**Background**
Prosthetists need a left above-knee prosthetic leg with a battery-powered, electronically controlled knee. It is for adults up to 100 kg who walk outdoors, use stairs and sit down under control. It covers everything from socket to shoe. Each socket fits one person, from a scan of the limb. The maker is a small precision engineering shop that builds 1,000 legs a year and cannot lay up carbon fibre.

**Goals**
- Resist knee bending with 120 N m when straight, 105 N m at 60 degrees and 70 N m at 80 degrees.
- Swing freely at 350 degrees per second.
- Bend at least 105 degrees, and bear 190 N m against the end of travel in a squat.
- If power or control fails, resist bending strongly, neither loose nor locked.
- Run 36 hours on a charge.
- Last 3 million strides.

**Constraints**
- Loads: 1,200 N on the foot, 160 N m at the ankle, 35 N m of twist.
- Mass: at most 4.2 kg with liner and shoe.
- Knee centre: 490 mm above the ground in the shoe, to match the sound leg, and at most 95 mm below the socket's end.
- From knee to ankle, at most 80 mm across and 110 mm front to back, to go under trousers.
- Clinics align legs with the standard four-sided pyramid, held by four M8 set screws, and the standard 30 mm pylon. The joint above the knee must tilt at least 6 degrees each way, sideways or fore and aft.
- The foot must fit a size 42 shoe.
- Charging and tuning use a 5 V USB lead.
- Use in rain and splashes, from -10 to 40 °C.

# The design

**What the knee must do**

The hip swings the leg, so the brief asks the knee for resistance and not for drive. A motor giving 100 W for a tenth of the time would draw 10 W and empty a 6.7 Wh cell in 40 minutes. I therefore use a hydraulic damper, and let the battery feed only its valves and electronics.

The worst cases are 120 N m of braking on a straight knee, 190 N m on the flexion stop, and 160 N m at the ankle, which is 1,200 N acting 133 mm ahead of it.

**Placing the damper**

The damper runs from a pivot 179 mm below the knee axis to an eye 25 mm behind the axis and 8 mm above it. Straight, its lever is 25 × 179 / 188.7 = 23.7 mm, so 120 N m needs 5.06 kN. On a 26 mm bore (531 mm²) that is 95 bar.

The 8 mm rise matters when sitting down. With the eye level with the axis, the lever at 80 degrees would be 5 mm and 5 kN would give 25 N m. With the rise it is 14 mm and 70 N m. Dead centre moves to 108 degrees, when the wearer is seated. A relief valve in the piston opens at 140 bar, or 7.4 kN, and this is the load for the damper's pins and eyes.

**Oil that has to go somewhere**

Over its 35.9 mm stroke the 8 mm rod displaces 1.8 ml. A spring-loaded 20 mm piston under the main cylinder takes this up in under 6 mm. It has 16 mm of travel, and the rest covers cold and hot oil.

The cylinder is a sleeve shrunk into a body of the same 7075 alloy, so the fit holds hot and cold. Oil ducts are milled into the sleeve's outside, where a one-piece cylinder would need long drillings. At 140 bar the sleeve's 1.2 mm waist sees 14 × 26 / 2.4 = 152 MPa. A bronze bush guides the chromed rod, behind a polyurethane seal.

**Valves that hold without current**

Bending and straightening each have a 6 mm rotary spool, turned 90 degrees by a geared motor. A proportional solenoid holding at 0.1 A would alone drain the 1.8 Ah cell in 18 hours; a spool stays where it is put. Opposite ports balance the oil's side load. The motor is rated at 0.02 N m, against about 0.008 N m of O-ring drag.

At 350 degrees per second the damper moves about 5 l/min. The open windows total 11 mm², which costs roughly 0.6 bar by the orifice formula. Tapered grooves then meter the oil. I estimate that the knee yields at 190 down to 20 degrees per second under 100 N m. The spool's stop leaves the last bleed open, so a shut valve resists but never locks.

The spools have no return spring, so shutting needs charge: 0.38 A × 0.11 s = 0.04 C. A 0.47 F capacitor falling 0.85 V gives 0.4 C. If the processor hangs, a watchdog lets resistors drive the flexion valve shut.

**A shin that opens at the calf**

The frame holds both pivots and the pylon, and leaves the calf open so that the electronics lift out. Carbon is ruled out. Milling from solid would start with about 4.3 kg of aluminium for a part of about half a kilogram. I choose an A356 sand casting treated to T6, with 4 mm walls and machined seats.

The knee head is milled 7075. It turns on two sealed needle bearings on a 12 mm axle. The damper pushes up with 5 kN while the wearer bears down with 1.2, which leaves 1.9 kN on each bearing, sideways moments apart.

A polyurethane pad cushions each end of travel before metal meets metal. The flexion stop lies 29 mm from the axis, so 190 N m puts 6.6 kN on it; I size it for 6.7. With the wearer's 1.2 kN, each knee bearing then carries up to (6.7 + 1.2) / 2 = 3.95 kN.

**From the frame to the ground**

The pylon is 30 × 2 mm 7075 tube. At 160 N m it sees 160,000 / 1,155 mm³ = 139 MPa.

The pyramids, double adapter and foot receiver are hardened stainless 420, because the set screws load thin metal near the receivers' mouths. The receiver's 30 mm neck, bored 24, sees 102 MPa. A clamp closes its slit upper end on the pylon. One M5 bolt at 8 N m pulls about 8 kN. The lever of bolt and hinge roughly doubles this on each half, so friction holds 2 × 16 kN × 0.15 × 15 mm = 72 N m, before the tube's own stiffness.

The bolt pulls 21 mm from the tube's axis, outside the middle of the clamp's wall, and so stretches and bends the wall at the lug's root. With a 4.7 mm wall and a 25 mm lug I estimate 8,000 / 73 + 8,000 × 2.0 × 2.8 / 112 = 510 MPa there, and 7075 yields near 500. The wall is therefore 6 mm and the lug 30 mm wide, so the bolt head's seat cuts 0.7 mm into the root instead of 1.05: 8,000 / 95 + 8,000 × 1.4 × 3.4 / 243 = 240 MPa, and more at the seat's sharp edge.

The foot's carbon blade and heel spring are bought as a tested pair for 100 kg. A moulded TPU shell carries the shoe.

The socket is printed in PA12, since every one differs. Six M5 screws clamp its 14 mm floor between an aluminium plate and the steel anchor.

**Making 1,000 a year**

Turned and milled metal needs no dedicated tools at this volume. The module's thin covers have many bosses and recesses, so they are moulded in PC-ABS. Each mould opens in a straight line, which asks for 1 to 1.5 degrees of draft on the sides and no undercuts. The electronics board, gear motors, check valves and seals are bought or made to standard processes.

**Electronics on the damper's back**

Cell, board and motors ride on the damper, so motor leads stay short and never flex. A magnet on the head and a Hall sensor on the frame read the knee angle, and no wire crosses the knee. The Hall lead and the strain gauges' lead cross to the damper in slack loops near its lower pivot, where it moves least.

The gauges' four-pole socket is of a smaller series than the charging lead's on the board, so 5 V cannot be plugged into the gauge amplifier. A magnetic USB socket sits under a flap.

The housing and a separate motor cover seal on foam. The cell lies between foam pads, off the warm barrel. A thermistor in the barrel warns at 60 °C, and at 75 °C the knee keeps its stance damping until it cools.

**Assembly and service**

The sleeve is shrunk in over its dowel, then accumulator, bulkhead, spring, piston and gland follow from above. Spools and motors go in as one set. The damper is filled under vacuum and bled at the gland. It is lowered into the frame, and the head, cell, board and housing follow.

Four screws free the housing for a new cell or board. A motor needs the damper out, but the shafts slide through inserts that stay pressed in the frame. The clinic adds socket, pylon and foot, and aligns the leg.

**Check against the brief**

- Braking: the linkage gives all three values at about 95 bar; the frame's stress and endurance under that load are to be worked out and tested. The braking fades beyond 80 degrees, to nothing at 108.
- Swing at 350 degrees per second: to be tested, above all with cold oil, whose pressure loss must be worked out.
- Bending: met, 120 degrees against 105.
- Squat, 190 N m: to be tested. I estimate 120 MPa at the frame's seats, against a yield of 165.
- Power or control failure: not met yet, and to be tested. The charge suffices several times over, but safety depends on a motor turning: if it dies with the flexion valve open, the knee stays loose. Before release the flexion spool must get a return spring, and a clutch that lets go of the gearhead when its current stops, so that neither a dead motor nor a seized gearhead keeps it open. This may cost a stronger motor, room in the module and current while the valve is open. Hot oil leaking past the spool also softens the resistance; by how much is to be worked out.
- 36 hours: not met yet, and to be tested. The average draw must stay under 50 mA, and the 3.3 V rail alone may take 60. That is 60 mA × 36 h = 2.16 Ah before the share of the motors and the flexion valve's clutch, so the 1.8 Ah cell must grow before release, and the housing with it.
- 3 million strides: to be tested. At 0.3 s a stride the valve motors run 250 of their rated 1,500 hours. The extension spring has a thin fatigue margin, so it is shot-peened.
- 1,200 N and 160 N m: to be tested on the whole leg. Pylon and neck have ample static strength, 139 MPa against about 500 and 102 against over 1,000; the receivers' mouths are the tight spots, and the stress there must be worked out.
- Twist, 35 N m: to be tested. The frame's two bolts pull 12 kN and hold the pylon with 2 × 12 kN × 0.15 × 15 mm = 54 N m, not counting the gain from their lever, less what closing the casting takes. The tube clamp's lug root works at about half its yield when tightened, and higher at the edge of the bolt head's seat. A crack there would loosen the foot, so the stress at that edge must be known before release.
- Mass: 3.6 kg is budgeted and the pieces add up to about 3.8, within 4.2; the larger cell and housing, the return spring and the clutch must fit in the 0.4 left, to be confirmed by weighing. The cast frame is the price of a shop without carbon.
- Knee centre: met, 489 mm above the ground against 490, and 88 below the socket's end against 95. The pylon is cut to suit.
- Trouser room: met with the present housing, 71 mm across and about 95 deep at the worst angle, against 80 and 110; to be checked again with the larger one.
- Alignment: met, 7 degrees each way against 6, about one axis at a time. Tilted about both at once, the pyramid's corners allow only about 4.8 degrees about each.
- Pyramid, pylon, shoe and USB: met, with M8 set screws, a 30 mm tube, a 256 mm foot in a shoe 265 mm long inside, and 5 V with data.
- Rain, cold and heat: to be tested. The accumulator has travel for -15 °C and for oil at 130 °C.
- 1,000 a year: not shown yet. The processes suit it, but the shop's machine hours must be added up.
- Socket from a scan: not in the model yet, which has a general shape that each wearer's scan must replace. The printed floor's strength and creep under its screws are to be worked out.

The model does not yet include the changes required above: it still has the 1.8 Ah cell and its present housing, a socket of general shape, and a flexion spool without the return spring and clutch.

design.py (build123d, millimetres) builds the pieces and their assembly, and ends with product, the parts list, where each made piece names the folder of its shop programs. Its other words: bodies: what moves as one, the first standing still; joins: how the copies of a body hold; joints: a tree, each at 0 in the pose drawn; after: joints that move first; holds_by: the pair that keeps a setting, or hand, or load; lifted: off the floor for this move; flexible: thin and springy; stops: copies that meet at the end of a range; loops: pins that close a linkage; springs: their two ends; cables: drawn only; order: each copy with the way it comes from, and how far; show: about six seconds of the product at work; stands: false if it is held, hung or bolted down; mounted: what a wall, door or bench holds; comes_out: pulls right out; prop: only held or worked on; bends: pressed aside as the other moves; carries: the load of its use; yearly: how many are made in a year; spec: the ratings, loads, sizes and flows of such a product; drives: what moves each axis; tolerances: datums, sizes and fits that matter, by piece. Part 1 of 4:

FILE: design.py
"""Left above-knee prosthesis with a microprocessor-controlled hydraulic knee. The toes point to +y, the knee axis runs along x."""

import functools
import math
from bisect import bisect
from itertools import accumulate

from build123d import *


# ---- Heights above the shoe's tread
BRACKET_Z = 166  # seat of the foot's pyramid
CLAMP_Z = 202  # underside of the tube clamp
KNEE_Z = 489
TOE_OUT = 3  # the foot receiver is turned on the pylon by so much

# ---- Linkage: knee axis A, rod eye C, lower pivot B
LEVER, LEVER_RISE = 25, 8  # C behind and above A
PIVOT_DROP = 179  # B under A
FLEXION = 120
EYES = math.hypot(LEVER, PIVOT_DROP + LEVER_RISE)
LEAN = math.degrees(math.atan2(LEVER, PIVOT_DROP + LEVER_RISE))
STROKE = EYES - PIVOT_DROP + math.hypot(LEVER, LEVER_RISE)
# Rated for a 100 kg wearer: 1200 N on the foot, 160 N m at the ankle, 35 N m of twist, and 5 kN (95 bar) in the damper, which brakes the knee with
# 120 N m when straight, 105 N m at 60 degrees and 70 N m at 80. A relief valve opens at 140 bar (7.4 kN). The linkage passes dead centre at 108 degrees, seated.

# ---- Threads: diameter and pitch
PITCH = {1.6: 0.35, 2: 0.4, 2.5: 0.45, 3: 0.5, 4: 0.7, 5: 0.8, 6: 1, 8: 1.25, 10: 1.5, 22: 1, 32: 1}
CLEAR = {1.6: 1.8, 2: 2.2, 3: 3.4, 5: 5.5, 6: 6.6, 10: 10.5}
SUNK_HEAD = 2.24  # ISO 10642, times the thread

# ---- The prosthetic standard's male pyramid on its dome, and its receiver with four M8 set screws
DOME_R, DOME_D, DOME_LAND = 20, 32, 1
DOME_CENTRE = DOME_LAND - math.sqrt(DOME_R**2 - DOME_D**2 / 4)
PYRAMID_FOOT, PYRAMID_TOP, PYRAMID_W, PYRAMID_CORNERS, PYRAMID_ANGLE = 6.5, 17.5, 16.5, 20, 8
FLANGE_SCREW, FLANGE_PITCH, FLANGE_R, FLANGE_T, FLANGE_THREAD, FLANGE_SPOT = 5, (30, 31), 6, 4, 13.5, 13.5  # four screws hold the knee's pyramid on the head
RECEIVER_BORE, RECEIVER_MOUTH = 26.5, 28.4
SET_SCREW, SET_SCREW_L, SET_SCREW_Z = 8, 14, 12.3  # its tip above the dome's seat; at full tilt it still fills the receiver's wall
ALIGNMENT, SCREWS_BACK, SCREWS_OUT = 7, -1080, -3600  # the tilt each way, with the set screws three turns back


def dome_height(d):
    return DOME_CENTRE + math.sqrt(DOME_R**2 - d * d / 4)


RECEIVER_END = dome_height(RECEIVER_MOUTH)  # above the dome's seat
RECEIVER_SEAT = [(RECEIVER_MOUTH, 0), (RECEIVER_BORE, dome_height(RECEIVER_BORE) - RECEIVER_END)]
SET_SCREW_R = PYRAMID_W / 2 - (PYRAMID_TOP - SET_SCREW_Z) * math.tan(math.radians(PYRAMID_ANGLE))

# Turned outlines run upward as (diameter, z), with a third number for a chamfer on that corner, or "R" and a radius for an arc that ends there.
DOME = [(DOME_D, DOME_LAND), (PYRAMID_CORNERS, dome_height(PYRAMID_CORNERS), "R", DOME_R), (PYRAMID_CORNERS, PYRAMID_TOP, 0.5)]
FLANGE_SIZE = [pitch + 2 * FLANGE_R for pitch in FLANGE_PITCH]
PYRAMID_OUTSIDE = [(DOME_D, 0), *DOME]

# ---- Double adapter
ADAPTER_L = 56
ADAPTER_HALF = [(35, 0, 0.4), (37, 2), (37, 13.5), (32, 17)]
ADAPTER_OUTSIDE = [*ADAPTER_HALF, *((d, ADAPTER_L - z, *c) for d, z, *c in ADAPTER_HALF[::-1])]
ADAPTER_INSIDE = [*RECEIVER_SEAT, *((d, ADAPTER_L - z) for d, z in RECEIVER_SEAT[::-1])]

# ---- Socket: rows of z, half width, half depth, wall
SOCKET_ROWS = [(0, 32.5, 33, 8), (30, 36.5, 37, 8), (45, 42.5, 43, 7.5), (61, 50, 50, 6.5), (85, 59, 58, 5), (130, 68, 66, 4), (190, 75, 72, 4), (262, 79, 75, 3.5)]
SOCKET_FLOOR, SOCKET_HEEL, PRINT_PLAY = 19, 18, 0.5
BRIM = [(-95, 252), (-50, 256), (0, 238), (45, 212), (95, 208)]  # x, z: high over the hip, low at the groin
LINER_WALL, LINER_GAP, LINER_PAD = 2.5, 0.3, 12
SEAL_Z, SEAL_SQUEEZE = (95, 107), 0.8  # the liner's sealing ring shuts the air in above the valve
VALVE_Z, VALVE_D, VALVE_BOSS, VALVE_Y = 62, 14, 23, 58  # suction valve, in front
# Six screws clamp the socket's floor between the plate and the anchor, which is one piece with its pyramid
ANCHOR_D, ANCHOR_T, ANCHOR_PLATE_T, ANCHOR_SPIGOT, ANCHOR_RECESS = 52, 5, 6, 20, 2
ANCHOR_SCREW, ANCHOR_SCREWS, ANCHOR_SCREW_R = 5, 6, 19
ANCHOR_TOP = SOCKET_FLOOR + ANCHOR_PLATE_T
ANCHOR_OUTSIDE = [(ANCHOR_D, -ANCHOR_T, 0.3), (ANCHOR_D, 1 - ANCHOR_T), (45, 0), *PYRAMID_OUTSIDE]
ANCHOR_INSIDE = [(ANCHOR_SPIGOT, -ANCHOR_T, 0.3), (ANCHOR_SPIGOT, ANCHOR_RECESS - ANCHOR_T)]
ANCHOR_PLATE_OUTSIDE = [(ANCHOR_SPIGOT - 0.06, ANCHOR_T - ANCHOR_RECESS + 0.5, 0.3), (ANCHOR_SPIGOT - 0.06, SOCKET_FLOOR), (ANCHOR_D, SOCKET_FLOOR, 0.5), (ANCHOR_D, ANCHOR_TOP, 0.5)]

# ---- Knee head, about A. Outlines run anticlockwise round (y, z, radius); a negative radius is hollow.
HEAD_W, HEAD_NOSE, HEAD_EDGE, HEAD_R, EYE_R = 40, -1.8, 1, 14, 9
HEAD_TOP = LEVER_RISE + EYE_R
ARM_Z, ARM_END, ARM_ROOT, HOLLOW_R, TIP_R = -8, -LEVER - EYE_R, -14.6, 6.5, 1.5  # the arms hang down under C, and their flat undersides end flexion
HEAD_OUTLINE = [(0, 0, HEAD_R), (20, HEAD_NOSE - HOLLOW_R, -HOLLOW_R), (33, HEAD_NOSE + TIP_R, TIP_R), (FLANGE_SIZE[1] / 2, HEAD_TOP - 8, 8), (-LEVER, LEVER_RISE, EYE_R),
                (ARM_END + TIP_R, ARM_Z + TIP_R, TIP_R), (ARM_ROOT, ARM_Z - HOLLOW_R, -HOLLOW_R)]
HUB_D, HUB_X = 20, 23.4
EYE_W, LOWER_EYE_W, EYE_THRUST = 17, 30, (18, 1)
FORK_X, FORK_Y = EYE_W / 2 + EYE_THRUST[1] + 0.1, -15.3
AXLE_D, AXLE_L, AXLE_SCREW, AXLE_BEARING = 12, 56, 5, (12, 16, 14)  # two sealed HK1214-2RS
SHAFT_D, SHAFT_L, SHAFT_SCREW, SHAFT_WASHER = 10, HEAD_W, AXLE_SCREW, (5.3, 15, 1.2)
EYE_SEAT, EYE_BUSH_L = 12, 15  # H7, for PTFE-lined bushes: one at C, two at B
END_THREAD, THRUST_T, CUP_GRIP = 10, 0.5, 0.03  # the seats of the drawn cups are R6
AXLE_SEAT, SHAFT_SEAT = AXLE_BEARING[1] - CUP_GRIP, SHAFT_D + 0.02
MAGNET_D, MAGNET_T = 26, 3
HALL_ANGLE, HALL_R, HALL_SIZE = 35, 14, (5, 7, 4)  # ahead of straight down; radial, across, along x
SOCKET_Z = KNEE_Z + HEAD_TOP + FLANGE_T + 2 * RECEIVER_END + ADAPTER_L

# ---- Shin frame, about A: rows of z, back, front, half width, fullness, here cast and treated to T6
FRAME_ROWS = [(-234, -25, 22, 20, 2.2), (-223, -27.5, 22.4, 21, 2.25), (-199, -34, 23.5, 23.6, 2.35), (-169, -43, 25.5, 27.8, 2.5), (-139, -48.5, 28, 31.8, 2.65),
              (-109, -51.5, 31, 34.5, 2.8), (-74, -50, 34, 35.3, 2.9), (-39, -46, 36, 34, 3), (-9, -41, 36.5, 32.4, 3.2), (26, -36, 35, 31, 3.2)]
FRAME_END, FRAME_WALL, FRAME_ROOM, MOUTH_R, MOUTH_OUT = FRAME_ROWS[0][0], 4, -191, 3, 0.8  # the lower edge is rounded; its arc runs out of the wall
# The extension bumper lies in a pocket of the ledge; under overload the head's nose lands on the pocket's rim
BUMPER_T, BUMPER_W, BUMPER_R, BUMPER_Y, BUMPER_PLAY = 3, 38, 3, (20, 31), 0.3
LEDGE_Z, LEDGE_Y, BUMPER_Z = HEAD_NOSE - 1.2, (18, 28), HEAD_NOSE - BUMPER_T
# In the last two degrees of flexion the arms squeeze a second bumper on the ledge's back; then their tips land on a milled flat, 29 from the axis, which takes 6.7 kN in a squat
STOP = Rot(FLEXION, 0, 0) * Pos(0, 0, ARM_Z)  # the arms' underside at full flexion
STOP_FLAT, STOP_SQUEEZE, STOP_RIB = (46, 12), 0.8, 1.5
STOP_FLATS = [(-18.8, STOP_SQUEEZE - BUMPER_T), (-29.5, 0)]  # y, z: the bumper's seat, and the land on a cast rib
LEDGE_BACK = [(-13.3, -1), (-24, -1), (-24.4, STOP_RIB), (ARM_END, STOP_RIB), (ARM_END - 10, -18)]
RIM_Z = -114
FRAME_OUTLINE = [(-70, FRAME_END - 10, 0), (50, FRAME_END - 10, 0), (50, LEDGE_Z, 0), (LEDGE_Y[1] - 0.5, LEDGE_Z + 7, -7), (0, 3, 20), (-118, -22, -100), (-54, RIM_Z + 20, -20), (-70, RIM_Z, 0)]
CHEEK_X, CHEEK_Z = 25.5, -18
PIVOT_BOSS, PIVOT_BOSS_X = 31, 19
GAUGE_Y, GAUGE_Z, GAUGE_X, GAUGE_SIZE = 17, -184, 4, (6, 0.8, 8)
PANEL_W, PANEL_H, PANEL_R, PANEL_Y, PANEL_Z, PANEL_PROUD, PANEL_T = 33, 46, 14, -22, -174.5, 1.2, 3
PANEL_PLAY, PANEL_EDGE = 0.02, 1
PINCH_Y, PINCH_Z, PINCH_SEAT, PINCH_SCREW, PINCH_WELL, PINCH_WASHER = -21, (-223, -208), -8, 5, 11, (5.3, 10, 1)  # two bolts at 6 N m
SLIT_W, SLIT_Y, SLIT_Z = 1.5, -12, FRAME_ROOM + 1  # the slit runs the whole length of the clamp, and out into the panel's window
# inserts: seat diameter, flange diameter, inner end, spot face. They are pressed in for good; with one screw out, the shaft slides through them
KNEE_INSERT = (20, 26, HUB_X + THRUST_T + 0.1, 31.3)
PIVOT_INSERT = (20, 22, LOWER_EYE_W / 2 + EYE_THRUST[1] + 0.3, 23)
PIVOT_NOSE = [(17, PIVOT_INSERT[2], 0.3), (17, PIVOT_BOSS_X - 0.5)]  # it reaches in under the barrel
INSERT_FLANGE, INSERT_GRIP, INSERT_WELL = 1, 0.04, SHAFT_WASHER[1] + 0.5
CLIP_ROWS, CLIP, CLIP_LEAD = (6, 5), (3.4, 5, 6), 2.1  # the frame's rows that carry a cable clip; its size, and its lead above the wall
PYLON_D, PYLON_WALL = 30, 2  # the standard 30 mm pylon
PYLON_DEPTH, PYLON_LIP = 40, PYLON_D - 2 * PYLON_WALL  # it stands on a shoulder in the frame
PYLON_BORE = [(PYLON_D + 0.05, FRAME_END, 0.5), (PYLON_D + 0.05, FRAME_END + PYLON_DEPTH), (PYLON_LIP, FRAME_END + PYLON_DEPTH), (PYLON_LIP, FRAME_ROOM + 1)]

# ---- Damper, about B, with z along the rod
BARREL_W, BARREL_R, BARREL_Z = 36, 12, (9, 142)
LOWER_EYE_R = 10
SEAT_D, SUMP_D, SUMP_Z = 30, 26, 13
GLAND_THREAD, GLAND_THREAD_L = 32, 11.5  # tapped two and a half pitches deeper than the gland goes
BORE, SLEEVE_Z, SLEEVE_L, SLEEVE_D = 26, 20, 101, SEAT_D + 0.07  # shrunk in bare: the body at 120 C, the sleeve from liquid nitrogen
SLEEVE_TURN, KEY_TURN, KEY_D, KEY_L, KEY_R, KEY_Z = 225, 45, 3, 8, 12.5, 2  # a dowel through the barrel's corner clocks the sleeve by a notch
# The accumulator goes into the cold sleeve from above, and the bulkhead is screwed down over it onto a cone; the air shut in there helps the spring.
STORE_BORE, STORE_L, STORE_SEAT, BULKHEAD_THREAD, BULKHEAD_Z = 20, 18, 21.3, 22, (23.3, 27.5)
SKIRT_D, SKIRT_L = 23, 5  # the accumulator's bore runs on down into the sump
THREAD_RELIEF = (BULKHEAD_THREAD + 0.3, STORE_SEAT + 0.5, 2)  # root, lower flank, width
BULKHEAD_GROOVE, CROWN_D, CROWN_Z, CROWN_T, CROWN_PIN, CROWN_PIN_R = (17.6, 18.7, 2), 17.6, 43, 4.5, (2.5, 2), 5.5
SPRING_WELL, SPRING_WELL_Z = 23, 47
WAIST_D, WAIST_Z, WAIST_PORT = 28.4, (41, 98), 4  # the rod side's oil runs up round the sleeve's waist, and in by four ports
DUCT_W, DUCT_FLOOR, DUCT_START, DUCT_R = 8, 12.8, 3, 3  # oil ducts of 16 mm2, from the manifold
DUCTS, DUCT_PORT, DUCT_PORT_Z = [(0, 35), (90, 45.5)], 6, 31  # way round the sleeve and end: to the lower chamber's port, to the waist
BLOCK_W, BLOCK_Y, BLOCK_Z, BLOCK_R = 32, -32.5, (BARREL_Z[0], 45), 6  # the manifold
VALVE_X, VALVE_AT, VALVE_TURN = 9, -24, 90
PORT_D, PORT_END, PORT_Z = 5, -5, (16.5, 25, 34)  # to the accumulator, through the check valve, through the spool
PLUG_L, EXPANDED = 4, 0.08  # plugs are spread in their ports
# Each check valve is screwed home against a shoulder. It passes 5 l/min with 0.7 bar, against the accumulator's 2.
CHECK_THREAD, CHECK_PITCH, CHECK_NOSE, CHECK_SEAT, CHECK_L, CHECK_TAPPED = 8, 1, 7, -15, 16.5, 7
FILL_THREAD, FILL_TAPPED = 6, 8  # the fill valve, under the extension valve
# A ring groove round each valve bush feeds two opposite slots, so the oil puts no side load on the spool.
VALVE_BUSH_D, VALVE_BUSH_L, VALVE_RING, VALVE_NOTCH, PILOT = 10, 16.5, (7.6, 5.4), 3.8, 1  # the bushes stand proud, and pilot the motor plate
VALVE_SLOT = (3.2, 2)  # the ports and the spool's windows, for swing; they part after 39 degrees
# Over the other 51 degrees the oil passes two tapered grooves. At 100 N m the knee then yields at 190 down to 20 degrees a second, 3.4 for each degree of the spool; the stop leaves that bleed.
METER_W, METER_FLOOR = 0.5, [(18, 0.58), (47, 0.29), (76, 0)]  # degrees from the window's middle, depth
VALVE_BUSH_Z = BLOCK_Z[1] + PILOT - VALVE_BUSH_L
VALVE_SEAT = [(VALVE_BUSH_D - 0.2, VALVE_BUSH_Z - 0.3), (VALVE_BUSH_D, VALVE_BUSH_Z + 0.2)]  # drilled and reamed to; the bush stops on the step
VALVE_PORT_Z = PORT_Z[2] - VALVE_BUSH_Z
VALVE_GROOVE = (VALVE_RING[0], VALVE_PORT_Z - VALVE_RING[1] / 2, VALVE_RING[1])
PILOT_DEPTH, SPOOL_THRUST = PILOT + 0.1, (2.1, 6, 0.5)  # the accumulator's pressure, 6 to 9 N, goes through a PTFE washer into the motor plate
SPOOL_D, SPOOL_Z, SPOOL_HOLLOW = 6, 30, (4, 7.8)
SPOOL_PLAY = 0.015  # the ground spool seals metal on metal in its honed bush, in ISO VG 15 oil
SPOOL_L, SPOOL_PORT_Z = BLOCK_Z[1] + PILOT_DEPTH - SPOOL_THRUST[2] - SPOOL_Z, PORT_Z[2] - SPOOL_Z
SPOOL_DRAIN, DRAIN_HOLE, SPOOL_GROOVE = (5.4, 6.6, 1.1), 0.8, (4.25, 9.2, 1.5)  # the drain keeps the pressure off the O-ring, which drags 0.008 N m
SPOOL_SCREW, SPOOL_SCREW_L, SPOOL_SCREW_Z = 2, 4, 13.5  # it clamps the shaft's flat without play; its end runs in the bush's notch, and homes the encoder
PLATE_T, PLATE_Y, PLATE_SCREW, PLATE_SCREW_Y = 4, (-30.5, -18.1), 3, -24.5  # its screw comes up through the manifold
MOTOR_D, MOTOR_L, MOTOR_FLANGE, MOTOR_BOSS, MOTOR_SCREWS, MOTOR_SCREW_WELL = 10, 30, (12, 10, 2), 4, 9, (3.3, PILOT + 1.4)
MOTOR_SHAFT, MOTOR_SHAFT_L, MOTOR_FLAT = 2, 7, (0.8, 4)  # the flat's distance from the axis, and its length
SHAFT_END = BLOCK_Z[1] + PLATE_T - MOTOR_SHAFT_L - SPOOL_Z
SPOOL_SEAT = [(MOTOR_SHAFT - 0.1, SHAFT_END - 1), (MOTOR_SHAFT + 0.01, SHAFT_END - 0.5)]  # drilled and reamed to; the shaft's tip is free
ROD_D, ROD_L, ROD_THREAD, ROD_STUDS, CHROME_ROOM = 8, 59, 6, (9.5, 6.8), 0.06
EYE_NECK, EYE_FOOT, EYE_TAPER = 13, 10, 30
PISTON_TOP = EYES - EYE_NECK - ROD_L
PISTON_L, PISTON_SPIGOT, PISTON_THREAD = 13, (18, 3.5), 11
PISTON_GROOVE, BAND_GROOVE, BACKUP_T = (22.6, -6.15, 4.15), (24, -11.7, 4.15), 1.4  # root, lower flank, width; a back-up ring lies over the O-ring
RELIEF_D, RELIEF_L, RELIEF_R, RELIEF_Z, RELIEF_PORT = 5.5, 9, 7.3, -3.5, 3.5  # in the piston; the pressure holds it against its shoulder
GLAND_L, GLAND_LAND, GLAND_GROOVE, GLAND_RECESS, GLAND_PIN, GLAND_PIN_R = 21, 12, (27.6, 4, 2), (18, 3), 3, 12  # the rod eye dips into the recess
BLEED_D, BLEED_BALL, BLEED_SCREW, BLEED_DEPTH, BLEED_TAPPED = 1.6, 3, 4, 6.3, 5.1  # at the oil's highest point: a ball under a set screw
SEAL_D, SEAL_L, BUSH_L, WIPER_D, WIPER_L, WIPER_GRIP = 14, 5, 8, 12, 3, 0.08
WIPER_Z = GLAND_L - GLAND_RECESS[1] - WIPER_L
# The accumulator has 16 of travel: 5.8 for the rod, 2.5 for cold down to -15 C, and 7.7 (2.4 ml) for heat up to 130 C.
STORE_PISTON_L, STORE_NOSE, STORE_CUP, STORE_GROOVE, STORE_COLD = 8, (8, 1), (14.6, 2), (17.6, 2.5, 2), 2.5
STORE_Z = SUMP_Z + STORE_NOSE[1] + STORE_COLD - SLEEVE_Z  # as filled at 20 C
ASSIST_SPRING = dict(wire=1.6, outer=22, active_coils=7, free_length=82, shot_peened=True)  # 1.1 N/mm, 29 to 69 N; a stride works it between 410 and 830 MPa
STORE_SPRING = dict(wire=1.6, outer=14, active_coils=10, free_length=58)  # 3.5 N/mm; with the air, 2 to 3 bar, and 5.5 at the hottest
FLOOR_Z = SLEEVE_Z + BULKHEAD_Z[1]
ASSIST_L = PISTON_TOP - PISTON_L - FLOOR_Z
STORE_SPRING_L = CROWN_Z - CROWN_T - STORE_Z - STORE_CUP[1]

GLAND_THREAD_Z = BARREL_Z[1] - GLAND_THREAD_L
BARREL_INSIDE = [(SUMP_D, SUMP_Z), (SUMP_D, SLEEVE_Z), (SEAT_D, SLEEVE_Z), (SEAT_D, GLAND_THREAD_Z - 2.1), (GLAND_THREAD - 1, GLAND_THREAD_Z - 1.6), (GLAND_THREAD - 1, GLAND_THREAD_Z),
                 (GLAND_THREAD, GLAND_THREAD_Z), (GLAND_THREAD, BARREL_Z[1], 0.3)]
SLEEVE_OUTSIDE = [(SKIRT_D, -SKIRT_L, 0.3), (SKIRT_D, 0), (SLEEVE_D, 0, 0.6), (SLEEVE_D, WAIST_Z[0] - 1), (WAIST_D, WAIST_Z[0]), (WAIST_D, WAIST_Z[1]), (SLEEVE_D, WAIST_Z[1] + 1.2), (SLEEVE_D, SLEEVE_L, 0.3)]
SLEEVE_THREAD_Z = (sum(THREAD_RELIEF[1:]), BULKHEAD_Z[1])
SLEEVE_INSIDE = [(STORE_BORE, -SKIRT_L, 0.4), (STORE_BORE, STORE_SEAT), (BULKHEAD_THREAD - 1, THREAD_RELIEF[1]), THREAD_RELIEF[:2], (THREAD_RELIEF[0], SLEEVE_THREAD_Z[0]),
                 *((BULKHEAD_THREAD, z) for z in SLEEVE_THREAD_Z), (SPRING_WELL, BULKHEAD_Z[1]), (SPRING_WELL, SPRING_WELL_Z, 0.5), (BORE, SPRING_WELL_Z), (BORE, SLEEVE_L - 6.3),
                 (BORE + 0.8, SLEEVE_L - 5.1), (BORE + 0.8, SLEEVE_L, 0.3)]  # the O-rings pass the ports untouched
BULKHEAD_OUTSIDE = [(STORE_BORE - 0.06, STORE_L, 0.2), (STORE_BORE - 0.06, STORE_SEAT - 0.03), (BULKHEAD_THREAD - 1.3, STORE_SEAT + 0.35), (BULKHEAD_THREAD - 1.3, BULKHEAD_Z[0]),
                    (BULKHEAD_THREAD, BULKHEAD_Z[0] + 0.65), (BULKHEAD_THREAD, BULKHEAD_Z[1]), (CROWN_D, BULKHEAD_Z[1]), (CROWN_D, CROWN_Z, 0.8)]
BULKHEAD_INSIDE = [(STORE_CUP[0], STORE_L, 0.4), (STORE_CUP[0], CROWN_Z - CROWN_T)]
ROD_OUTSIDE = [(ROD_THREAD, -ROD_STUDS[0], 0.7), (ROD_THREAD, 0), (ROD_D - CHROME_ROOM, 0, 0.2), (ROD_D - CHROME_ROOM, ROD_L, 0.3), (ROD_THREAD, ROD_L), (ROD_THREAD, ROD_L + ROD_STUDS[1], 0.7)]
ROD_RELIEFS = [(4.6, -1.5, 1.5), (4.6, ROD_L, 1.5)]
PISTON_OUTSIDE = [(PISTON_SPIGOT[0], -PISTON_L - PISTON_SPIGOT[1], 0.5), (PISTON_SPIGOT[0], -PISTON_L), (BORE - 0.2, -PISTON_L, 0.4), (BORE - 0.2, 0, 0.4)]
GLAND_OUTSIDE = [(SEAT_D - 0.06, 0, 0.5), (SEAT_D - 0.06, GLAND_LAND), (GLAND_THREAD, GLAND_LAND, 0.7), (GLAND_THREAD, GLAND_L, 0.7)]
GLAND_INSIDE = [(SEAL_D, 0, 0.5), (SEAL_D, BUSH_L + SEAL_L), (ROD_D + 0.2, BUSH_L + SEAL_L), (ROD_D + 0.2, WIPER_Z), (WIPER_D, WIPER_Z), (WIPER_D, WIPER_Z + WIPER_L, 0.3),
                (GLAND_RECESS[0], WIPER_Z + WIPER_L), (GLAND_RECESS[0], GLAND_L, 0.3)]
BUSH_OUTSIDE = [(SEAL_D + 0.04, 0, 0.3), (SEAL_D + 0.04, BUSH_L, 0.5)]
BUSH_INSIDE = [(ROD_D + 0.03, 0, 0.3), (ROD_D + 0.03, BUSH_L, 0.3)]  # it closes by 0.015 when pressed in
STORE_OUTSIDE = [(STORE_NOSE[0], -STORE_NOSE[1], 0.3), (STORE_NOSE[0], 0), (STORE_BORE - 0.1, 0, 0.4), (STORE_BORE - 0.1, STORE_PISTON_L, 0.4)]
STORE_INSIDE = [(STORE_CUP[0], STORE_CUP[1]), (STORE_CUP[0], STORE_PISTON_L, 0.4)]
VALVE_BUSH_OUTSIDE = [(VALVE_BUSH_D + 0.04, 0, 0.3), (VALVE_BUSH_D + 0.04, VALVE_BUSH_L, 0.3)]
VALVE_BUSH_INSIDE = [(SPOOL_D, 0), (SPOOL_D, VALVE_BUSH_L - VALVE_NOTCH - 1), (SPOOL_D + 0.6, VALVE_BUSH_L - VALVE_NOTCH - 0.1), (SPOOL_D + 0.6, VALVE_BUSH_L, 0.3)]  # the O-ring passes the notch untouched
SPOOL_OUTSIDE = [(SPOOL_D - SPOOL_PLAY, 0, 0.3), (SPOOL_D - SPOOL_PLAY, SPOOL_L, 0.3)]

# ---- Rear module, on the damper's back: x across, y up the damper from B, z outward. It is shut all round against rain and splash.
WING_T, GASKET_T, MODULE_Z = 3, 1, 0.65  # the housing squeezes the foam to MODULE_Z
MODULE_Y, MODULE_H, MODULE_WALL, MODULE_DRAFT = (75, 140.5), 20.5, 1.6, 1.5
MODULE_PLAN = [(20, MODULE_Y[0]), (20, 130), (15.5, MODULE_Y[1])]  # half width, y
CREASE_Y, SLOPE = 122, 29.5
MODULE_SIDE = [(69.5, 10), (80, MODULE_H), (CREASE_Y, MODULE_H), (CREASE_Y + 30, MODULE_H - 30 * math.tan(math.radians(SLOPE)))]  # y, z
LOBE_W, LOBE_Y, LOBE_R = 50, (84, 127), 4
LOBE_SIDE = [(76, 8), (92, 18.5), (135, 18.5)]
# The housing lifts off by its four screws, straight out of the open calf. A cover of its own stays over the motors: it laps the manifold, the housing laps its neck,
# each on a foam tape, and its end wall is the shelf that the cell stands on
BLOCK_H, MOTOR_Z = -BLOCK_Y - BARREL_W / 2, -VALVE_AT - BARREL_W / 2
MANIFOLD, MOTORS = (BLOCK_W / 2, BLOCK_H, BLOCK_R), (VALVE_X + MOTOR_D / 2, MOTOR_Z + MOTOR_D / 2, MOTOR_D / 2)  # half width, height, corner
TUNNEL_Y, NECK_Y, NECK_GAP, LEAD_SLOT = (39.5, 66), 71, 0.6, (22, 77.2, 10.5)  # the slot's width, start and sill
TAPE, TAPE_GAP, TAPE_Y = (4, 1.5), 1.1, (40.3, 73.2)
EARS, EAR_D, EAR_H = [(-22, 47), (22, 47)], 5.4, 3
WING_PLAN = [(BARREL_W / 2, 31), (LOBE_W / 2, 40), (LOBE_W / 2, 128), (BARREL_W / 2, 139)]
POSTS, POST_H = [(x, y) for x in (-20.3, 20.3) for y in (93, 115)], 13
LID_BOSS, LID_WELL = 6.4, 4.3  # four sunk screws hold housing and board on the posts
LEAD_HOLES, LEAD_HOLE_D, LEAD_PLUG = [(-21, 103), (21, 103)], 4, (2.8, 3, 5, 6)  # sealed sockets for the sensors; the plug's nose and grip, across and long
BOARD_T, BOARD_Y, BOARD_W, BOARD_EAR = 1.2, (82, 119), 33, 5
BOARD_TOP = POST_H + BOARD_T
CELL, CELL_Y, CELL_Z, CELL_PAD, CELL_PAD_R = (34, 51.5, 10), 82, 2, (30, 34, 1.5), 2  # 103450 pouch between two foams, off the warm barrel
THERMISTOR, THERMISTOR_AT = (2, 6), (-15.5, 98)  # in a blind hole in the barrel's corner, 3.5 from the oil
RESERVE, RESERVE_Y = (21, 14, 3.2), 58  # the capacitor that shuts the flexion valve if the cell drops out
RESERVE_Z = BLOCK_H + TAPE_GAP - RESERVE[2] / 2
BUTTON_Y, BUTTON_D, SWITCH_H, SWITCH_GAP, BUTTON_WEB = 88, 8, 2, 0.15, (6.6, 12, 0.6)
COVER_W, COVER_Y, COVER_T, COVER_R, COVER_EDGE, COVER_SCREW_Y, COVER_INSERT = 33, (96, 137), 1.6, 7, 0.8, 105, 3
RIBS, RIB_PITCH, RIB_Y, RIB_GROOVE = 9, 2.8, (105, 109.5, 120.5), (1.4, 0.6)  # the middle three start above the screw
GILLS, GILL_X, GILL_L = (104, 111, 118), 15.5, 8.5  # slanted grooves in the medial margin
SOUND_PORT, SOUND_Y, SOUND_SLOT, MEMBRANE = (10, 4), 112.8, (2, 1), (13, 7, 0.2)  # over the beeper; the membrane keeps water out and vents the module
FLAP_W, FLAP_Y, FLAP_T = 15, (123, 140), 2.4
TAIL_W, TAIL_Y, TAIL_T = 8, (117.8, 120.3, 126), 1.5  # the flap's T-shaped tail lies in a recess under the cover
CHARGE_Y, CHARGE_D, CHARGE_Z, CHARGE_WELL = 135.7, 6.5, (6.8, 10), 9.6  # flush with the floor of a well that takes the 9 mm plug

# ---- Foot receiver, about its mouth: one piece from the pyramid's seat up to the slit socket for the pylon, which the tube clamp squeezes
RECEIVER_Z = BRACKET_Z + RECEIVER_END
SHOULDER_Z, PYLON_SEAT, TUBE_D, TUBE_L, NECK_D, NECK_BORE = CLAMP_Z - RECEIVER_Z, 2, 34, 23, 30, 24  # the pylon ends PYLON_SEAT under the shoulder
TUBE_SLIT, SLIT_END, SLIT_HOLE = 1.5, SHOULDER_Z + 2.5, 3  # four slits, which end in holes, let the steel tube close
RECEIVER_COLLAR = [(34.5, 0, 0.4), (36, 2), (37, 13.5), (31, 18)]
RECEIVER_OUTSIDE = [*RECEIVER_COLLAR, (NECK_D, 19.5), (NECK_D, 24.5), (NECK_D + 1, 26), (36, 28), (36, SHOULDER_Z, 0.4), (TUBE_D, SHOULDER_Z), (TUBE_D, SHOULDER_Z + TUBE_L, 0.4)]
RECEIVER_INSIDE = [*RECEIVER_SEAT, (RECEIVER_BORE, 14), (NECK_BORE, 17), (NECK_BORE, SHOULDER_Z - PYLON_SEAT), (PYLON_D + 0.05, SHOULDER_Z - PYLON_SEAT), (PYLON_D + 0.05, SHOULDER_Z + TUBE_L, 0.5)]
SHRINK_T = 0.6  # the black sleeve over the lower collar
CLAMP_L, CLAMP_SCREW, CLAMP_SCREW_AT, CLAMP_SEAT, CLAMP_WELL, CLAMP_SLIT = 20, 5, (21, 11.25), 15, 9, 3  # class 10.9, 8 N m
CLAMP_D, CLAMP_BAND, CLAMP_LUG = 46, (6, 16.5), (2 * CLAMP_SEAT, 26)
CLAMP_OUTSIDE = [(37, 0), (CLAMP_D, CLAMP_BAND[0]), (CLAMP_D, CLAMP_BAND[1]), (36.5, CLAMP_L)]
CLAMP_INSIDE = [(TUBE_D + 0.05, 0, 0.3), (TUBE_D + 0.05, CLAMP_L, 0.3)]
PYLON_L = KNEE_Z + FRAME_END + PYLON_DEPTH - CLAMP_Z + PYLON_SEAT

# ---- Foot, about the shoe's tread under the pylon
BRACKET_L, BRACKET_FLANGE, BRACKET_W, BRACKET_BACK = 52, 5, 30, -13
BRACKET_OUTSIDE = [(32, -BRACKET_L, 1.5), (36, -BRACKET_FLANGE), (41, -BRACKET_FLANGE, 0.5), (41, 0, 1.5), *PYRAMID_OUTSIDE]
CHANNEL_W, CHANNEL_Y, CHANNEL_R, CHANNEL_Z = 23, -3.5, 10.5, -6  # it is hollowed from the front
FOOT_BOLT, FOOT_BOLT_Z = 10, (-19, -42)
INSOLE_Z, SHELL_WALL, SHELL_EDGE, SHELL_MOUTH = 25, 2.6, 2, (46, 68, -6)  # mouth: across, along, middle
SHELL_TOP = Pos(0, 0, 107) * Rot(7, 0, 0)  # the rim falls toward the heel
SHELL_FLOOR = INSOLE_Z + SHELL_WALL
# Ribs locate the springs sideways; the toes go in first, and the heel snaps under a shelf
RIB_T, RIB_L, RIB_PLAY, HEEL_RIB, TOE_RIB = 2.4, 20, 0.15, (-26, 16), (140, 8)  # a rib's y and height
SHELF_Y, SHELF_T = -39, 3.5
# Blade and heel spring are a bought carbon-epoxy pair for a 100 kg wearer
BLADE_T, BLADE_R, BLADE_ANGLE, BLADE_BEND_Z = 8, 60, 77, 114
BLADE_TOP = BRACKET_Z - BRACKET_FLANGE - 0.5
BLADE_W, BLADE_FLARE, BLADE_WAIST, BLADE_LAP_W, BLADE_BALL_W = 38, 30, 28, 36, 50  # it tapers through the bend, as the moment falls
ROCKER_R, ROCKER_ANGLE, TOE_W, TOE_L, TOE_SPLIT = 100, 20, 11, 20, (46, 5)  # the load rolls over the ball, and stays off the tips; the split's start and radius
HEEL_T, HEEL_W, HEEL_R, HEEL_ANGLE, HEEL_LAP, HEEL_BOLT, HEEL_BOLTS = 5, 44, 40, 17, (12, 48), 6, (9, 38)
HEEL_RUN, HEEL_END, CUSHION, CUSHION_R = 79, (32, 34), (31, 32, 10), 14  # the tail's narrow end, and the foam under it
BLADE_SLOPE = math.radians(90 - BLADE_ANGLE)
BLADE_RUN = (BLADE_BEND_Z - (BLADE_R + BLADE_T) * math.cos(BLADE_SLOPE) - (ROCKER_R + BLADE_T) * (1 - math.cos(BLADE_SLOPE)) - SHELL_FLOOR) / math.sin(BLADE_SLOPE)
# rows of y, medial side, lateral side, bottom, top, fullness, widest line
SHELL_ROWS = [(-58, -29, 29, 17, 150, (4, 4), 40), (-20, -31, 31, 17, 150, (4, 4), 40), (10, -31, 31, 17, 141, (3.4, 4), 40), (40, -31, 32, 17, 103, (2.6, 4), 40), (70, -33, 37, 17, 81, (2.5, 4), 40),
              (100, -38, 40, 17, 66, (2.5, 4), 40), (130, -42, 40, 17, 57, (2.5, 4), 40), (198, -42, 39, 17, 52, (2.5, 4), 40)]
SHELL_ENDS = dict(start=(29, "z"), end=(42, "z"))
TREAD_ROWS = [(-81, -48, 46, 0, 56, (2.4, 6), 7), (-20, -47, 45, 0, 58, (2.4, 6), 7), (12, -44, 42, 1, 66, (2.8, 6), 8), (45, -42, 43, 4, 70, (3, 6), 11), (90, -48, 50, 0, 70, (3, 5), 10),
              (125, -53, 52, 1, 70, (3, 5), 12), (210, -53, 51, 4, 70, (3, 5), 16)]
TREAD_ENDS = dict(start=(45, "z"), end=(55, "z"))
UPPER_ROWS = [(-68, -38, 38, 8, 160, (3.6, 4), 40), (-18, -38, 38, 8, 160, (3.6, 4), 40), (12, -38, 38, 8, 156, (3.2, 4), 40), (42, -38, 39, 8, 124, (2.5, 4), 40), (70, -40, 43, 8, 96, (2.4, 4), 40),
              (100, -45, 46, 8, 84, (2.5, 4), 40), (130, -49, 47, 8, 78, (2.5, 4), 40), (205, -49, 46, 8, 74, (2.5, 4), 40)]
UPPER_ENDS, UPPER_WALL = dict(start=(36, "z"), end=(50, "z")), 4
WELT = [(-95, 33), (-40, 31), (10, 27), (50, 29), (110, 26), (170, 31), (230, 44)]  # y, z
COLLAR = [(-85, 101), (-62, 99), (-40, 92), (-17, 82), (4, 78), (22, 98), (36, 124), (58, 144)]
SEAMS = [[(-85, 72), (-50, 69), (-17, 65), (10, 66), (35, 78), (60, 110)], [(-85, 20), (-45, 32), (-15, 44), (15, 58), (45, 78), (70, 104)]]  # under the padded collar, and down each side to the heel
SEAM = (1.2, 0.8)  # wide, deep
EYELET_X, EYELETS = 16, [(108, 83.5), (96, 86.5), (84, 90.5), (72, 96), (60, 104.5), (48, 117)]  # y, z


# ======== Shapes that several pieces use

def expand(outline, closed_outward=None):
    """A turned outline with its chamfers drawn out: (radius, z, radius of the arc that ends there or 0). Its ends stand on square faces, which run toward the axis on an outside and away from it in a bore."""
    flat = [Vector(p[0] / 2, p[1]) for p in outline]
    face = Vector(1 if closed_outward else -1, 0)
    points = []
    for k, (p, row) in enumerate(zip(flat, outline)):
        if len(row) == 3:
            ways = [(flat[j] - p).normalized() if 0 <= j < len(flat) else face for j in (k - 1, k + 1)]
            points += [((p + way * row[2]).X, (p + way * row[2]).Y, 0) for way in ways]
        else:
            points.append((p.X, p.Y, row[3] if len(row) == 4 else 0))
    return points


def half_section(outline, bore=False):
    """The half section between the axis and a turned outline."""
    points = expand(outline, bore)
    points = [(0, points[0][1], 0), *points, (0, points[-1][1], 0), (0, points[0][1], 0)]
    with BuildSketch(Plane.XZ) as sketch:
        with BuildLine():
            for a, b in zip(points, points[1:]):
                RadiusArc(a[:2], b[:2], -b[2]) if b[2] else Line(a[:2], b[:2])
        make_face()
    return sketch.sketch


def groove(root, z, width):
    """The section of an outside groove."""
    with BuildSketch(Plane.XZ) as sketch:
        with Locations((root / 2, z)):
            Rectangle(4, width, align=Align.MIN)
    return sketch.sketch


def round_pulleys(circles, plane=Plane.XY):
    """The outline that a belt takes round circles (x, y, radius), anticlockwise; a negative radius is hollow."""
    runs = []
    for (x0, y0, r0), (x1, y1, r1) in zip(circles, [*circles[1:], circles[0]]):
        out = math.atan2(y1 - y0, x1 - x0) - math.acos((r0 - r1) / math.hypot(x1 - x0, y1 - y0))
        runs.append((Vector(x0 + r0 * math.cos(out), y0 + r0 * math.sin(out)), Vector(x1 + r1 * math.cos(out), y1 + r1 * math.sin(out))))
    with BuildSketch(plane) as sketch:
        with BuildLine():
            for (a, b), (c, _) in zip(runs, [*runs[1:], runs[0]]):
                Line(a, b)
                if (c - b).length > 1e-6:
                    TangentArc(b, c, tangent=b - a)
        make_face()
    return sketch.sketch


def mirrored(half):
    """The corners of an outline that is the same on both sides of x = 0, from its right half."""
    return [*half, *((-x, y) for x, y in half[::-1])]


def drilled(d, depth, point=True):
    """A hole that goes down from z = 0."""
    with BuildPart() as hole:
        revolve(half_section([(0.01, -depth - 0.3 * d), (d, -depth), (d, 0)] if point else [(d, -depth), (d, 0)]), Axis.Z)
    return hole.part


def tapped(d, depth):
    """A blind tapped hole that goes down from z = 0, drilled three pitches deeper."""
    with BuildPart() as hole:
        add(drilled(d - PITCH[d], depth + 3 * PITCH[d]))
        add(drilled(d, depth, False))
    return hole.part


def facing(at, way):
    """A place whose +z points that way."""
    return Location(Plane(at, z_dir=way))


def section(x, y0, y1, z0, z1, n, mid, slope):
    """The outline across X at x: y0 to y1 wide at height mid, z0 to z1 high. n: 2 an ellipse, 3 full, 6 nearly square; (above, below). Both halves lean in from mid by slope, the draft."""
    y, half, edges = (y0 + y1) / 2, (y1 - y0) / 2, []
    for high, power in zip((z1 - mid, z0 - mid), n):
        lean = min(slope * abs(high), 0.6 * half)
        turns = [k * math.pi / 400 for k in range(401)]
        rise = [abs(math.sin(t)) ** (2 / power) if 0 < k < 400 else 0 for k, t in enumerate(turns)]
        fine = [(y + (half - lean * r) * math.copysign(abs(math.cos(t)) ** (2 / power), math.cos(t)), mid + high * r) for t, r in zip(turns, rise)]
        run = [0, *accumulate(math.dist(a, b) for a, b in zip(fine, fine[1:]))]
        spots = [(bisect(run, s := run[-1] * k / 12) - 1, s) for k in range(1, 12)]
        points = [fine[0], *(tuple(a + (b - a) * (s - run[i]) / (run[i + 1] - run[i]) for a, b in zip(fine[i], fine[i + 1])) for i, s in spots), fine[-1]]
        ways = [Vector(0, -lean, way * high).normalized() * (run[-1] / 12) for way in (1, -1)]
        edges.append(Edge.make_spline([Vector(x, *p) for p in points], ways, parameters=list(range(13)), scale=False))
    return Wire(edges)


def rounded(s, depth, how):
    """Rows that close the end s over depth: a barrel about "z", or "flat" with an edge of that radius."""
    x, y0, y1, z0, z1, n, mid = s
    y, out = (y0 + y1) / 2, []
    for f in (0.12, 0.2, 0.3, 0.4, 0.5, 0.6, 0.7, 0.8, 0.87, 0.93, 0.97, 0.99, 1):
        fy, fz = {"z": (f, 1 - (1 - f) ** 4 * 1.3), "flat": (1, 1)}[how]
        edge = abs(depth) * (1 - f) * (how == "flat")
        out.append((x + depth * (1 - math.sqrt(1 - f * f)), y + (y0 - y) * fy + edge, y + (y1 - y) * fy - edge, mid + (z0 - mid) * fz + edge, mid + (z1 - mid) * fz - edge, n, mid))
    return out


def even(rows):
    """Rows at even steps, on curves that pass through the given ones and never overshoot them."""
    flat = [(*r[:5], *(r[5] if isinstance(r[5], tuple) else (r[5], r[5])), r[6]) for r in rows]
    steps = [math.hypot(b[0] - a[0], max(abs(v - u) for u, v in zip(a[1:5], b[1:5]))) for a, b in zip(flat, flat[1:])]
    rates = [[(v - u) / h for u, v in zip(a, b)] for a, b, h in zip(flat, flat[1:], steps)]
    slopes = [rates[0], *([2 * p * q / (p + q) if p * q > 0 else 0 for p, q in zip(a, b)] for a, b in zip(rates, rates[1:])), rates[-1]]
    out, count = [], min(max(round(sum(steps) / 11), 20), 40)
    for i in range(count):
        s, k = i * sum(steps) / (count - 1), 0
        while k < len(steps) - 1 and s > steps[k]:
            s, k = s - steps[k], k + 1
        t, h = s / steps[k], steps[k]
        r = [(1 + 2 * t) * (1 - t) ** 2 * a + t * (1 - t) ** 2 * h * p + t * t * (3 - 2 * t) * b + t * t * (t - 1) * h * q for a, b, p, q in zip(flat[k], flat[k + 1], slopes[k], slopes[k + 1])]
        out.append((*r[:5], (r[5], r[6]), r[7]))
    return out


def body(rows, wall=0.0, start=None, end=None, draft=1.5, at=Plane.XY):
    """A smooth solid along X through rows (x, y0, y1, z0, z1, n, mid). start, end: (depth, how) closes that end. With wall: the room inside, which runs past an open end."""
    if wall:
        slope = lambda k, i: (rows[min(k + 1, len(rows) - 1)][i] - rows[max(k - 1, 0)][i]) / (rows[min(k + 1, len(rows) - 1)][0] - rows[max(k - 1, 0)][0])
        rows = [(r[0], *(r[i] + wall * math.hypot(1, slope(k, i)) * (1 if i % 2 else -1) for i in range(1, 5)), *r[5:]) for k, r in enumerate(rows)]
    for way, how in ((1, start), (-1, end)):
        first, rest = (rows[0], rows[1:]) if way > 0 else (rows[-1], rows[-2::-1])
        first = (first[0] + way * (wall if how else -bool(wall)), *first[1:])
        rows = ((rounded(first, way * max(how[0] - wall, 1), how[1]) if how else [first]) + rest)[::way]
    rows = even(rows)
    near = [(rows[max(k - 1, 0)], rows[min(k + 1, len(rows) - 1)]) for k in range(len(rows))]
    steep = [min(math.hypot(1, max(abs(b[1] - a[1]), abs(b[2] - a[2])) / (b[0] - a[0])), 4) for a, b in near]
    return Solid.make_loft([at * section(*r, math.tan(math.radians(draft)) * s) for r, s in zip(rows, steep)])


UPRIGHT = Plane((0, 0, 0), x_dir=(0, 0, 1), z_dir=(-1, 0, 0))  # rows along z
FORWARD = Plane((0, 0, 0), x_dir=(0, 1, 0), z_dir=(0, 0, 1))  # rows along y


def beyond_curve(points, plane, up=1):
    """All that lies over (or under) a smooth curve, right across its plane."""
    with BuildPart() as slab:
        with BuildSketch(plane):
            with BuildLine():
                Spline(*points)
                Polyline(points[-1], (points[-1][0], 400 * up), (points[0][0], 400 * up), points[0])
            make_face()
        extrude(amount=120, both=True)
    return slab.part


def pyramid_flanks():
    """What four dovetail cuts take off the round stub."""
    lean = math.tan(math.radians(PYRAMID_ANGLE))
    foot = PYRAMID_W / 2 - (PYRAMID_TOP - PYRAMID_FOOT) * lean
    with BuildPart() as cuts:
        with BuildSketch(Plane.XZ):
            Polygon((foot, PYRAMID_FOOT), (15, PYRAMID_FOOT), (15, PYRAMID_TOP + 1), (PYRAMID_W / 2 + lean, PYRAMID_TOP + 1), align=None)
        extrude(amount=15, both=True)
    return [Rot(0, 0, 90 * k) * cuts.part for k in range(4)]

def set_screw_places():
    """Where the four set screws' tips bear, about the dome's seat, with +z outward."""
    return [Rot(0, 0, 90 * k) * Pos(SET_SCREW_R, 0, SET_SCREW_Z) * Rot(0, 90 + PYRAMID_ANGLE, 0) for k in range(4)]


def set_screw_holes(end=Location(), d=SET_SCREW):
    """The four tapped holes of a receiver whose mouth lies at end."""
    return [end * Pos(0, 0, -RECEIVER_END) * place * Pos(0, 0, 14) * drilled(d, 14, False) for place in set_screw_places()]


# ======== Socket and thigh

def socket_body():
    return body([(z, -d, d, -w, w, 2.1, 0) for z, w, d, _ in SOCKET_ROWS], start=(SOCKET_HEEL, "flat"), draft=0, at=UPRIGHT)


def socket_room(inward):
    return body([(z, wall + inward - d, d - wall - inward, wall + inward - w, w - wall - inward, 2.1, 0) for z, w, d, wall in SOCKET_ROWS], draft=0, at=UPRIGHT)


def over(z):
    return Pos(-150, -150, z) * Solid.make_box(300, 400, 400)


ANCHOR_SPOTS = PolarLocations(ANCHOR_SCREW_R, ANCHOR_SCREWS).locations


def make_socket():
    with BuildPart() as socket:
        add(socket_body() & over(ANCHOR_T))
        with BuildSketch(Plane.XZ.offset(-VALVE_Y)):
            with Locations((0, VALVE_Z)):
                Circle(VALVE_BOSS / 2)
        extrude(amount=20)
        add(socket_room(0) & over(SOCKET_FLOOR), mode=Mode.SUBTRACT)
        add(beyond_curve(BRIM, Plane.XZ), mode=Mode.SUBTRACT)
        Cylinder((ANCHOR_SPIGOT + PRINT_PLAY) / 2, 3 * SOCKET_FLOOR, mode=Mode.SUBTRACT)
        with Locations(*ANCHOR_SPOTS):
            Cylinder((CLEAR[ANCHOR_SCREW] + PRINT_PLAY) / 2, 3 * SOCKET_FLOOR, mode=Mode.SUBTRACT)
        with Locations(facing((0, VALVE_Y, VALVE_Z), (0, 1, 0))):
            add(drilled(VALVE_D + 0.4, 24, False), mode=Mode.SUBTRACT)
    return socket.part


def make_liner():
    with BuildPart() as liner:
        add(socket_room(LINER_GAP) & over(ANCHOR_TOP))
        add((socket_room(-SEAL_SQUEEZE) & over(SEAL_Z[0])) - over(SEAL_Z[1]))
        add(socket_room(LINER_GAP + LINER_WALL) & over(ANCHOR_TOP + LINER_PAD), mode=Mode.SUBTRACT)
        add(beyond_curve([(x, z + 3) for x, z in BRIM], Plane.XZ), mode=Mode.SUBTRACT)
    return liner.part


def make_suction_valve():
    with BuildPart() as valve:
        revolve(half_section([(VALVE_D, -6, 0.5), (VALVE_D, 0), (20, 0), (20, 3, 1), (9, 3), (9, 5, 0.5)]), Axis.Z)
    return valve.part


def make_socket_anchor():
    with BuildPart() as anchor:
        add(bushing(ANCHOR_OUTSIDE, ANCHOR_INSIDE))
        add(pyramid_flanks(), mode=Mode.SUBTRACT)
        with Locations(*ANCHOR_SPOTS):
            Hole(ANCHOR_SCREW / 2)
    return anchor.part


def make_anchor_plate():
    with BuildPart() as plate:
        revolve(half_section(ANCHOR_PLATE_OUTSIDE), Axis.Z)
        with Locations((0, 0, ANCHOR_TOP)), Locations(*ANCHOR_SPOTS):
            CounterSinkHole(CLEAR[ANCHOR_SCREW] / 2, SUNK_HEAD * ANCHOR_SCREW / 2, counter_sink_angle=90)
    return plate.part


FLANGE_SPOTS = GridLocations(*FLANGE_PITCH, 2, 2).locations


def flange_outline():
    with BuildSketch() as sketch:
        RectangleRounded(*FLANGE_SIZE, FLANGE_R)
    return sketch.sketch


def make_pyramid():
    with BuildPart() as pyramid:
        extrude(flange_outline(), -FLANGE_T)
        revolve(half_section(PYRAMID_OUTSIDE), Axis.Z)
        add(pyramid_flanks(), mode=Mode.SUBTRACT)
        with Locations(*FLANGE_SPOTS):
            CounterSinkHole(CLEAR[FLANGE_SCREW] / 2, SUNK_HEAD * FLANGE_SCREW / 2, counter_sink_angle=90)
            Cylinder(FLANGE_SPOT / 2, PYRAMID_FOOT, align=(Align.CENTER, Align.CENTER, Align.MIN), mode=Mode.SUBTRACT)  # the spot faces nick the dome's edge
    return pyramid.part


ADAPTER_TOP = Pos(0, 0, ADAPTER_L) * Rot(180, 0, 0)


def make_double_adapter():
    with BuildPart() as adapter:
        revolve(half_section(ADAPTER_OUTSIDE), Axis.Z)
        revolve(half_section(ADAPTER_INSIDE, True), Axis.Z, mode=Mode.SUBTRACT)
        add(set_screw_holes() + set_screw_holes(ADAPTER_TOP), mode=Mode.SUBTRACT)
    return adapter.part


def make_knee_head():
    with BuildPart() as head:
        extrude(round_pulleys(HEAD_OUTLINE, Plane.YZ), HEAD_W / 2, both=True)
        chamfer([e for f in head.faces().filter_by(Plane.YZ) for e in f.edges()], HEAD_EDGE)
        Cylinder(HUB_D / 2, 2 * HUB_X, rotation=(0, 90, 0))
        with Locations((0, FORK_Y, 0)):
            Box(2 * FORK_X, 30, 40, align=(Align.CENTER, Align.MAX, Align.CENTER), mode=Mode.SUBTRACT)
        for y, z, d, x in ((0, 0, AXLE_SEAT, HUB_X), (-LEVER, LEVER_RISE, SHAFT_SEAT, HEAD_W / 2)):
            with Locations(facing((0, y, z), (1, 0, 0))):
                add(revolve(half_section([(d, -x, 0.3), (d, x, 0.3)], True), Axis.Z, mode=Mode.PRIVATE), mode=Mode.SUBTRACT)
        with Locations((0, 0, HEAD_TOP)), Locations(*FLANGE_SPOTS):
            add(tapped(FLANGE_SCREW, FLANGE_THREAD), mode=Mode.SUBTRACT)
    return head.part


def shaft(d, length, screw):
    with BuildPart() as pin:
        revolve(half_section(shaft_outside(d, length)), Axis.Z)
        with Locations(facing((0, 0, length / 2), (0, 0, 1)), facing((0, 0, -length / 2), (0, 0, -1))):
            add(tapped(screw, END_THREAD), mode=Mode.SUBTRACT)
    return pin.part


def shaft_outside(d, length):
    return [(d, -length / 2, 0.4), (d, length / 2, 0.4)]


def make_knee_axle():
    return shaft(AXLE_D, AXLE_L, AXLE_SCREW)


def make_damper_shaft():
    return shaft(SHAFT_D, SHAFT_L, SHAFT_SCREW)


def insert_outlines(size, d, length, nose=()):
    """A flanged bush that carries a shaft's end in the frame, with a well for its screw; z is the distance from the middle of the leg."""
    seat, flange, inner, spot = size
    outside = [*nose, (seat + INSERT_GRIP, nose[-1][1] if nose else inner, 0.5), (seat + INSERT_GRIP, spot), (flange, spot), (flange, spot + INSERT_FLANGE, 0.4)]
    return outside, [(d + 0.02, inner, 0.4), (d + 0.02, length / 2, 0.3), (INSERT_WELL, length / 2), (INSERT_WELL, spot + INSERT_FLANGE, 0.3)]


KNEE_INSERT_OUTLINES = insert_outlines(KNEE_INSERT, AXLE_D, AXLE_L)
PIVOT_INSERT_OUTLINES = insert_outlines(PIVOT_INSERT, SHAFT_D, SHAFT_L, PIVOT_NOSE)


def bushing(outside, inside):
    with BuildPart() as ring:
        revolve(half_section(outside), Axis.Z)
        revolve(half_section(inside, True), Axis.Z, mode=Mode.SUBTRACT)
    return ring.part


def make_knee_insert():
    return bushing(*KNEE_INSERT_OUTLINES)


def make_pivot_insert():
    return bushing(*PIVOT_INSERT_OUTLINES)


# ======== Shin

@functools.cache
def frame_body(wall=0.0):
    return body([(z, back, front, -w, w, n, 0) for z, back, front, w, n in FRAME_ROWS], wall, at=UPRIGHT)


@functools.cache
def frame_room():
    """The hollow of the frame, round its pads and bosses."""
    with BuildPart() as room:
        add(frame_body(FRAME_WALL) & over(FRAME_ROOM))
        with BuildSketch(Plane.XZ):  # flat cheeks round the axle
            Polygon((CHEEK_X, CHEEK_Z), (CHEEK_X + 10, CHEEK_Z - 20), (CHEEK_X + 10, 30), (CHEEK_X, 30), align=None)
            mirror(about=Plane.YZ)
        extrude(amount=60, both=True, mode=Mode.SUBTRACT)
        with BuildSketch(Plane.YZ):  # the bumpers' ledge, and the gauges' pad
            back = [tuple((STOP * Pos(0, y, z)).position)[1:] for y, z in LEDGE_BACK]
            Polygon((LEDGE_Y[1], LEDGE_Z), (LEDGE_Y[0], LEDGE_Z), *back, (back[-1][0], 30), (LEDGE_Y[1], 30), align=None)
            Polygon((GAUGE_Y, FRAME_ROOM - 1), (GAUGE_Y + 15, FRAME_ROOM - 1), (GAUGE_Y + 15, GAUGE_Z + 25), (GAUGE_Y, GAUGE_Z + 5), align=None)
        extrude(amount=40, both=True, mode=Mode.SUBTRACT)
        with Locations(*(facing((s * PIVOT_BOSS_X, 0, -PIVOT_DROP), (s, 0, 0)) for s in (1, -1))):
            Cone(PIVOT_BOSS / 2, PIVOT_BOSS / 2 + 1, 12, align=(Align.CENTER, Align.CENTER, Align.MIN), mode=Mode.SUBTRACT)
    return room.part


def panel_outline(play=0.0):
    with BuildSketch(Plane.XZ.offset(-PANEL_Y)) as sketch:
        with Locations((0, PANEL_Z)):
            RectangleRounded(PANEL_W - 2 * play, PANEL_H - 2 * play, PANEL_R - play)
    return sketch.sketch


def panel_prism(play=0.0):
    """The window in the calf; with play, the panel's drafted edge."""
    with BuildPart() as prism:
        extrude(panel_outline(play), 40, taper=0.6 if play else 0)
    return prism.part


def bumper_pocket():
    with BuildSketch(Plane.XY.offset(BUMPER_Z)) as sketch:
        with Locations((0, sum(BUMPER_Y) / 2)):
            RectangleRounded(BUMPER_W + 2 * BUMPER_PLAY, BUMPER_Y[1] - BUMPER_Y[0] + 2 * BUMPER_PLAY, BUMPER_R + BUMPER_PLAY)
    return sketch.sketch


def mouth_outline():
    z, back, front, half, fullness = FRAME_ROWS[0]
    return Face(UPRIGHT * section(z, back - MOUTH_OUT, front + MOUTH_OUT, -half - MOUTH_OUT, half + MOUTH_OUT, (fullness, fullness), 0, 0))


def make_shin_frame():
    with BuildPart() as mouth:
        extrude(mouth_outline(), 2 * MOUTH_R, dir=(0, 0, 1))
        fillet(mouth.faces().sort_by(Axis.Z)[0].edges(), MOUTH_R)
    with BuildPart() as frame:
        add(frame_body())
        add(over(FRAME_END - 1) - over(FRAME_END + MOUTH_R) - mouth.part, mode=Mode.SUBTRACT)
        add(frame_room(), mode=Mode.SUBTRACT)
        extrude(round_pulleys(FRAME_OUTLINE, Plane.YZ), 50, both=True, mode=Mode.INTERSECT)
        add(panel_prism(), mode=Mode.SUBTRACT)
        for z, (seat, flange, _, spot) in ((0, KNEE_INSERT), (-PIVOT_DROP, PIVOT_INSERT)):
            with Locations(facing((0, 0, z), (1, 0, 0))):
                Hole(seat / 2, 50)
            with Locations(*(facing((s * spot, 0, z), (-s, 0, 0)) for s in (1, -1))):
                add(drilled(flange + 0.5, 10, False), mode=Mode.SUBTRACT)
        revolve(half_section(PYLON_BORE, True), Axis.Z, mode=Mode.SUBTRACT)
        extrude(bumper_pocket(), LEDGE_Z - BUMPER_Z + 3, mode=Mode.SUBTRACT)
        for y, z in STOP_FLATS:
            with BuildSketch(Plane(STOP * Pos(0, y, z))):
                SlotOverall(*STOP_FLAT)
            extrude(amount=2 * BUMPER_T, mode=Mode.SUBTRACT)
        with Locations((0, SLIT_Y, SLIT_Z)):
            Box(SLIT_W, 40, 50, align=(Align.CENTER, Align.MAX, Align.MAX), mode=Mode.SUBTRACT)
        with BuildSketch(Plane.YZ.offset(PINCH_SEAT)):  # the scoops for the pinch bolts' heads
            for z in PINCH_Z:
                SlotCenterPoint((PINCH_Y - 10, z), (PINCH_Y, z), PINCH_WELL)
        extrude(amount=-20, mode=Mode.SUBTRACT)
        for way, d in ((1, CLEAR[PINCH_SCREW]), (-1, PINCH_SCREW)):
            with Locations(*(facing((0, PINCH_Y, z), (way, 0, 0)) for z in PINCH_Z)):
                add(drilled(d, 25, False), mode=Mode.SUBTRACT)
    return frame.part
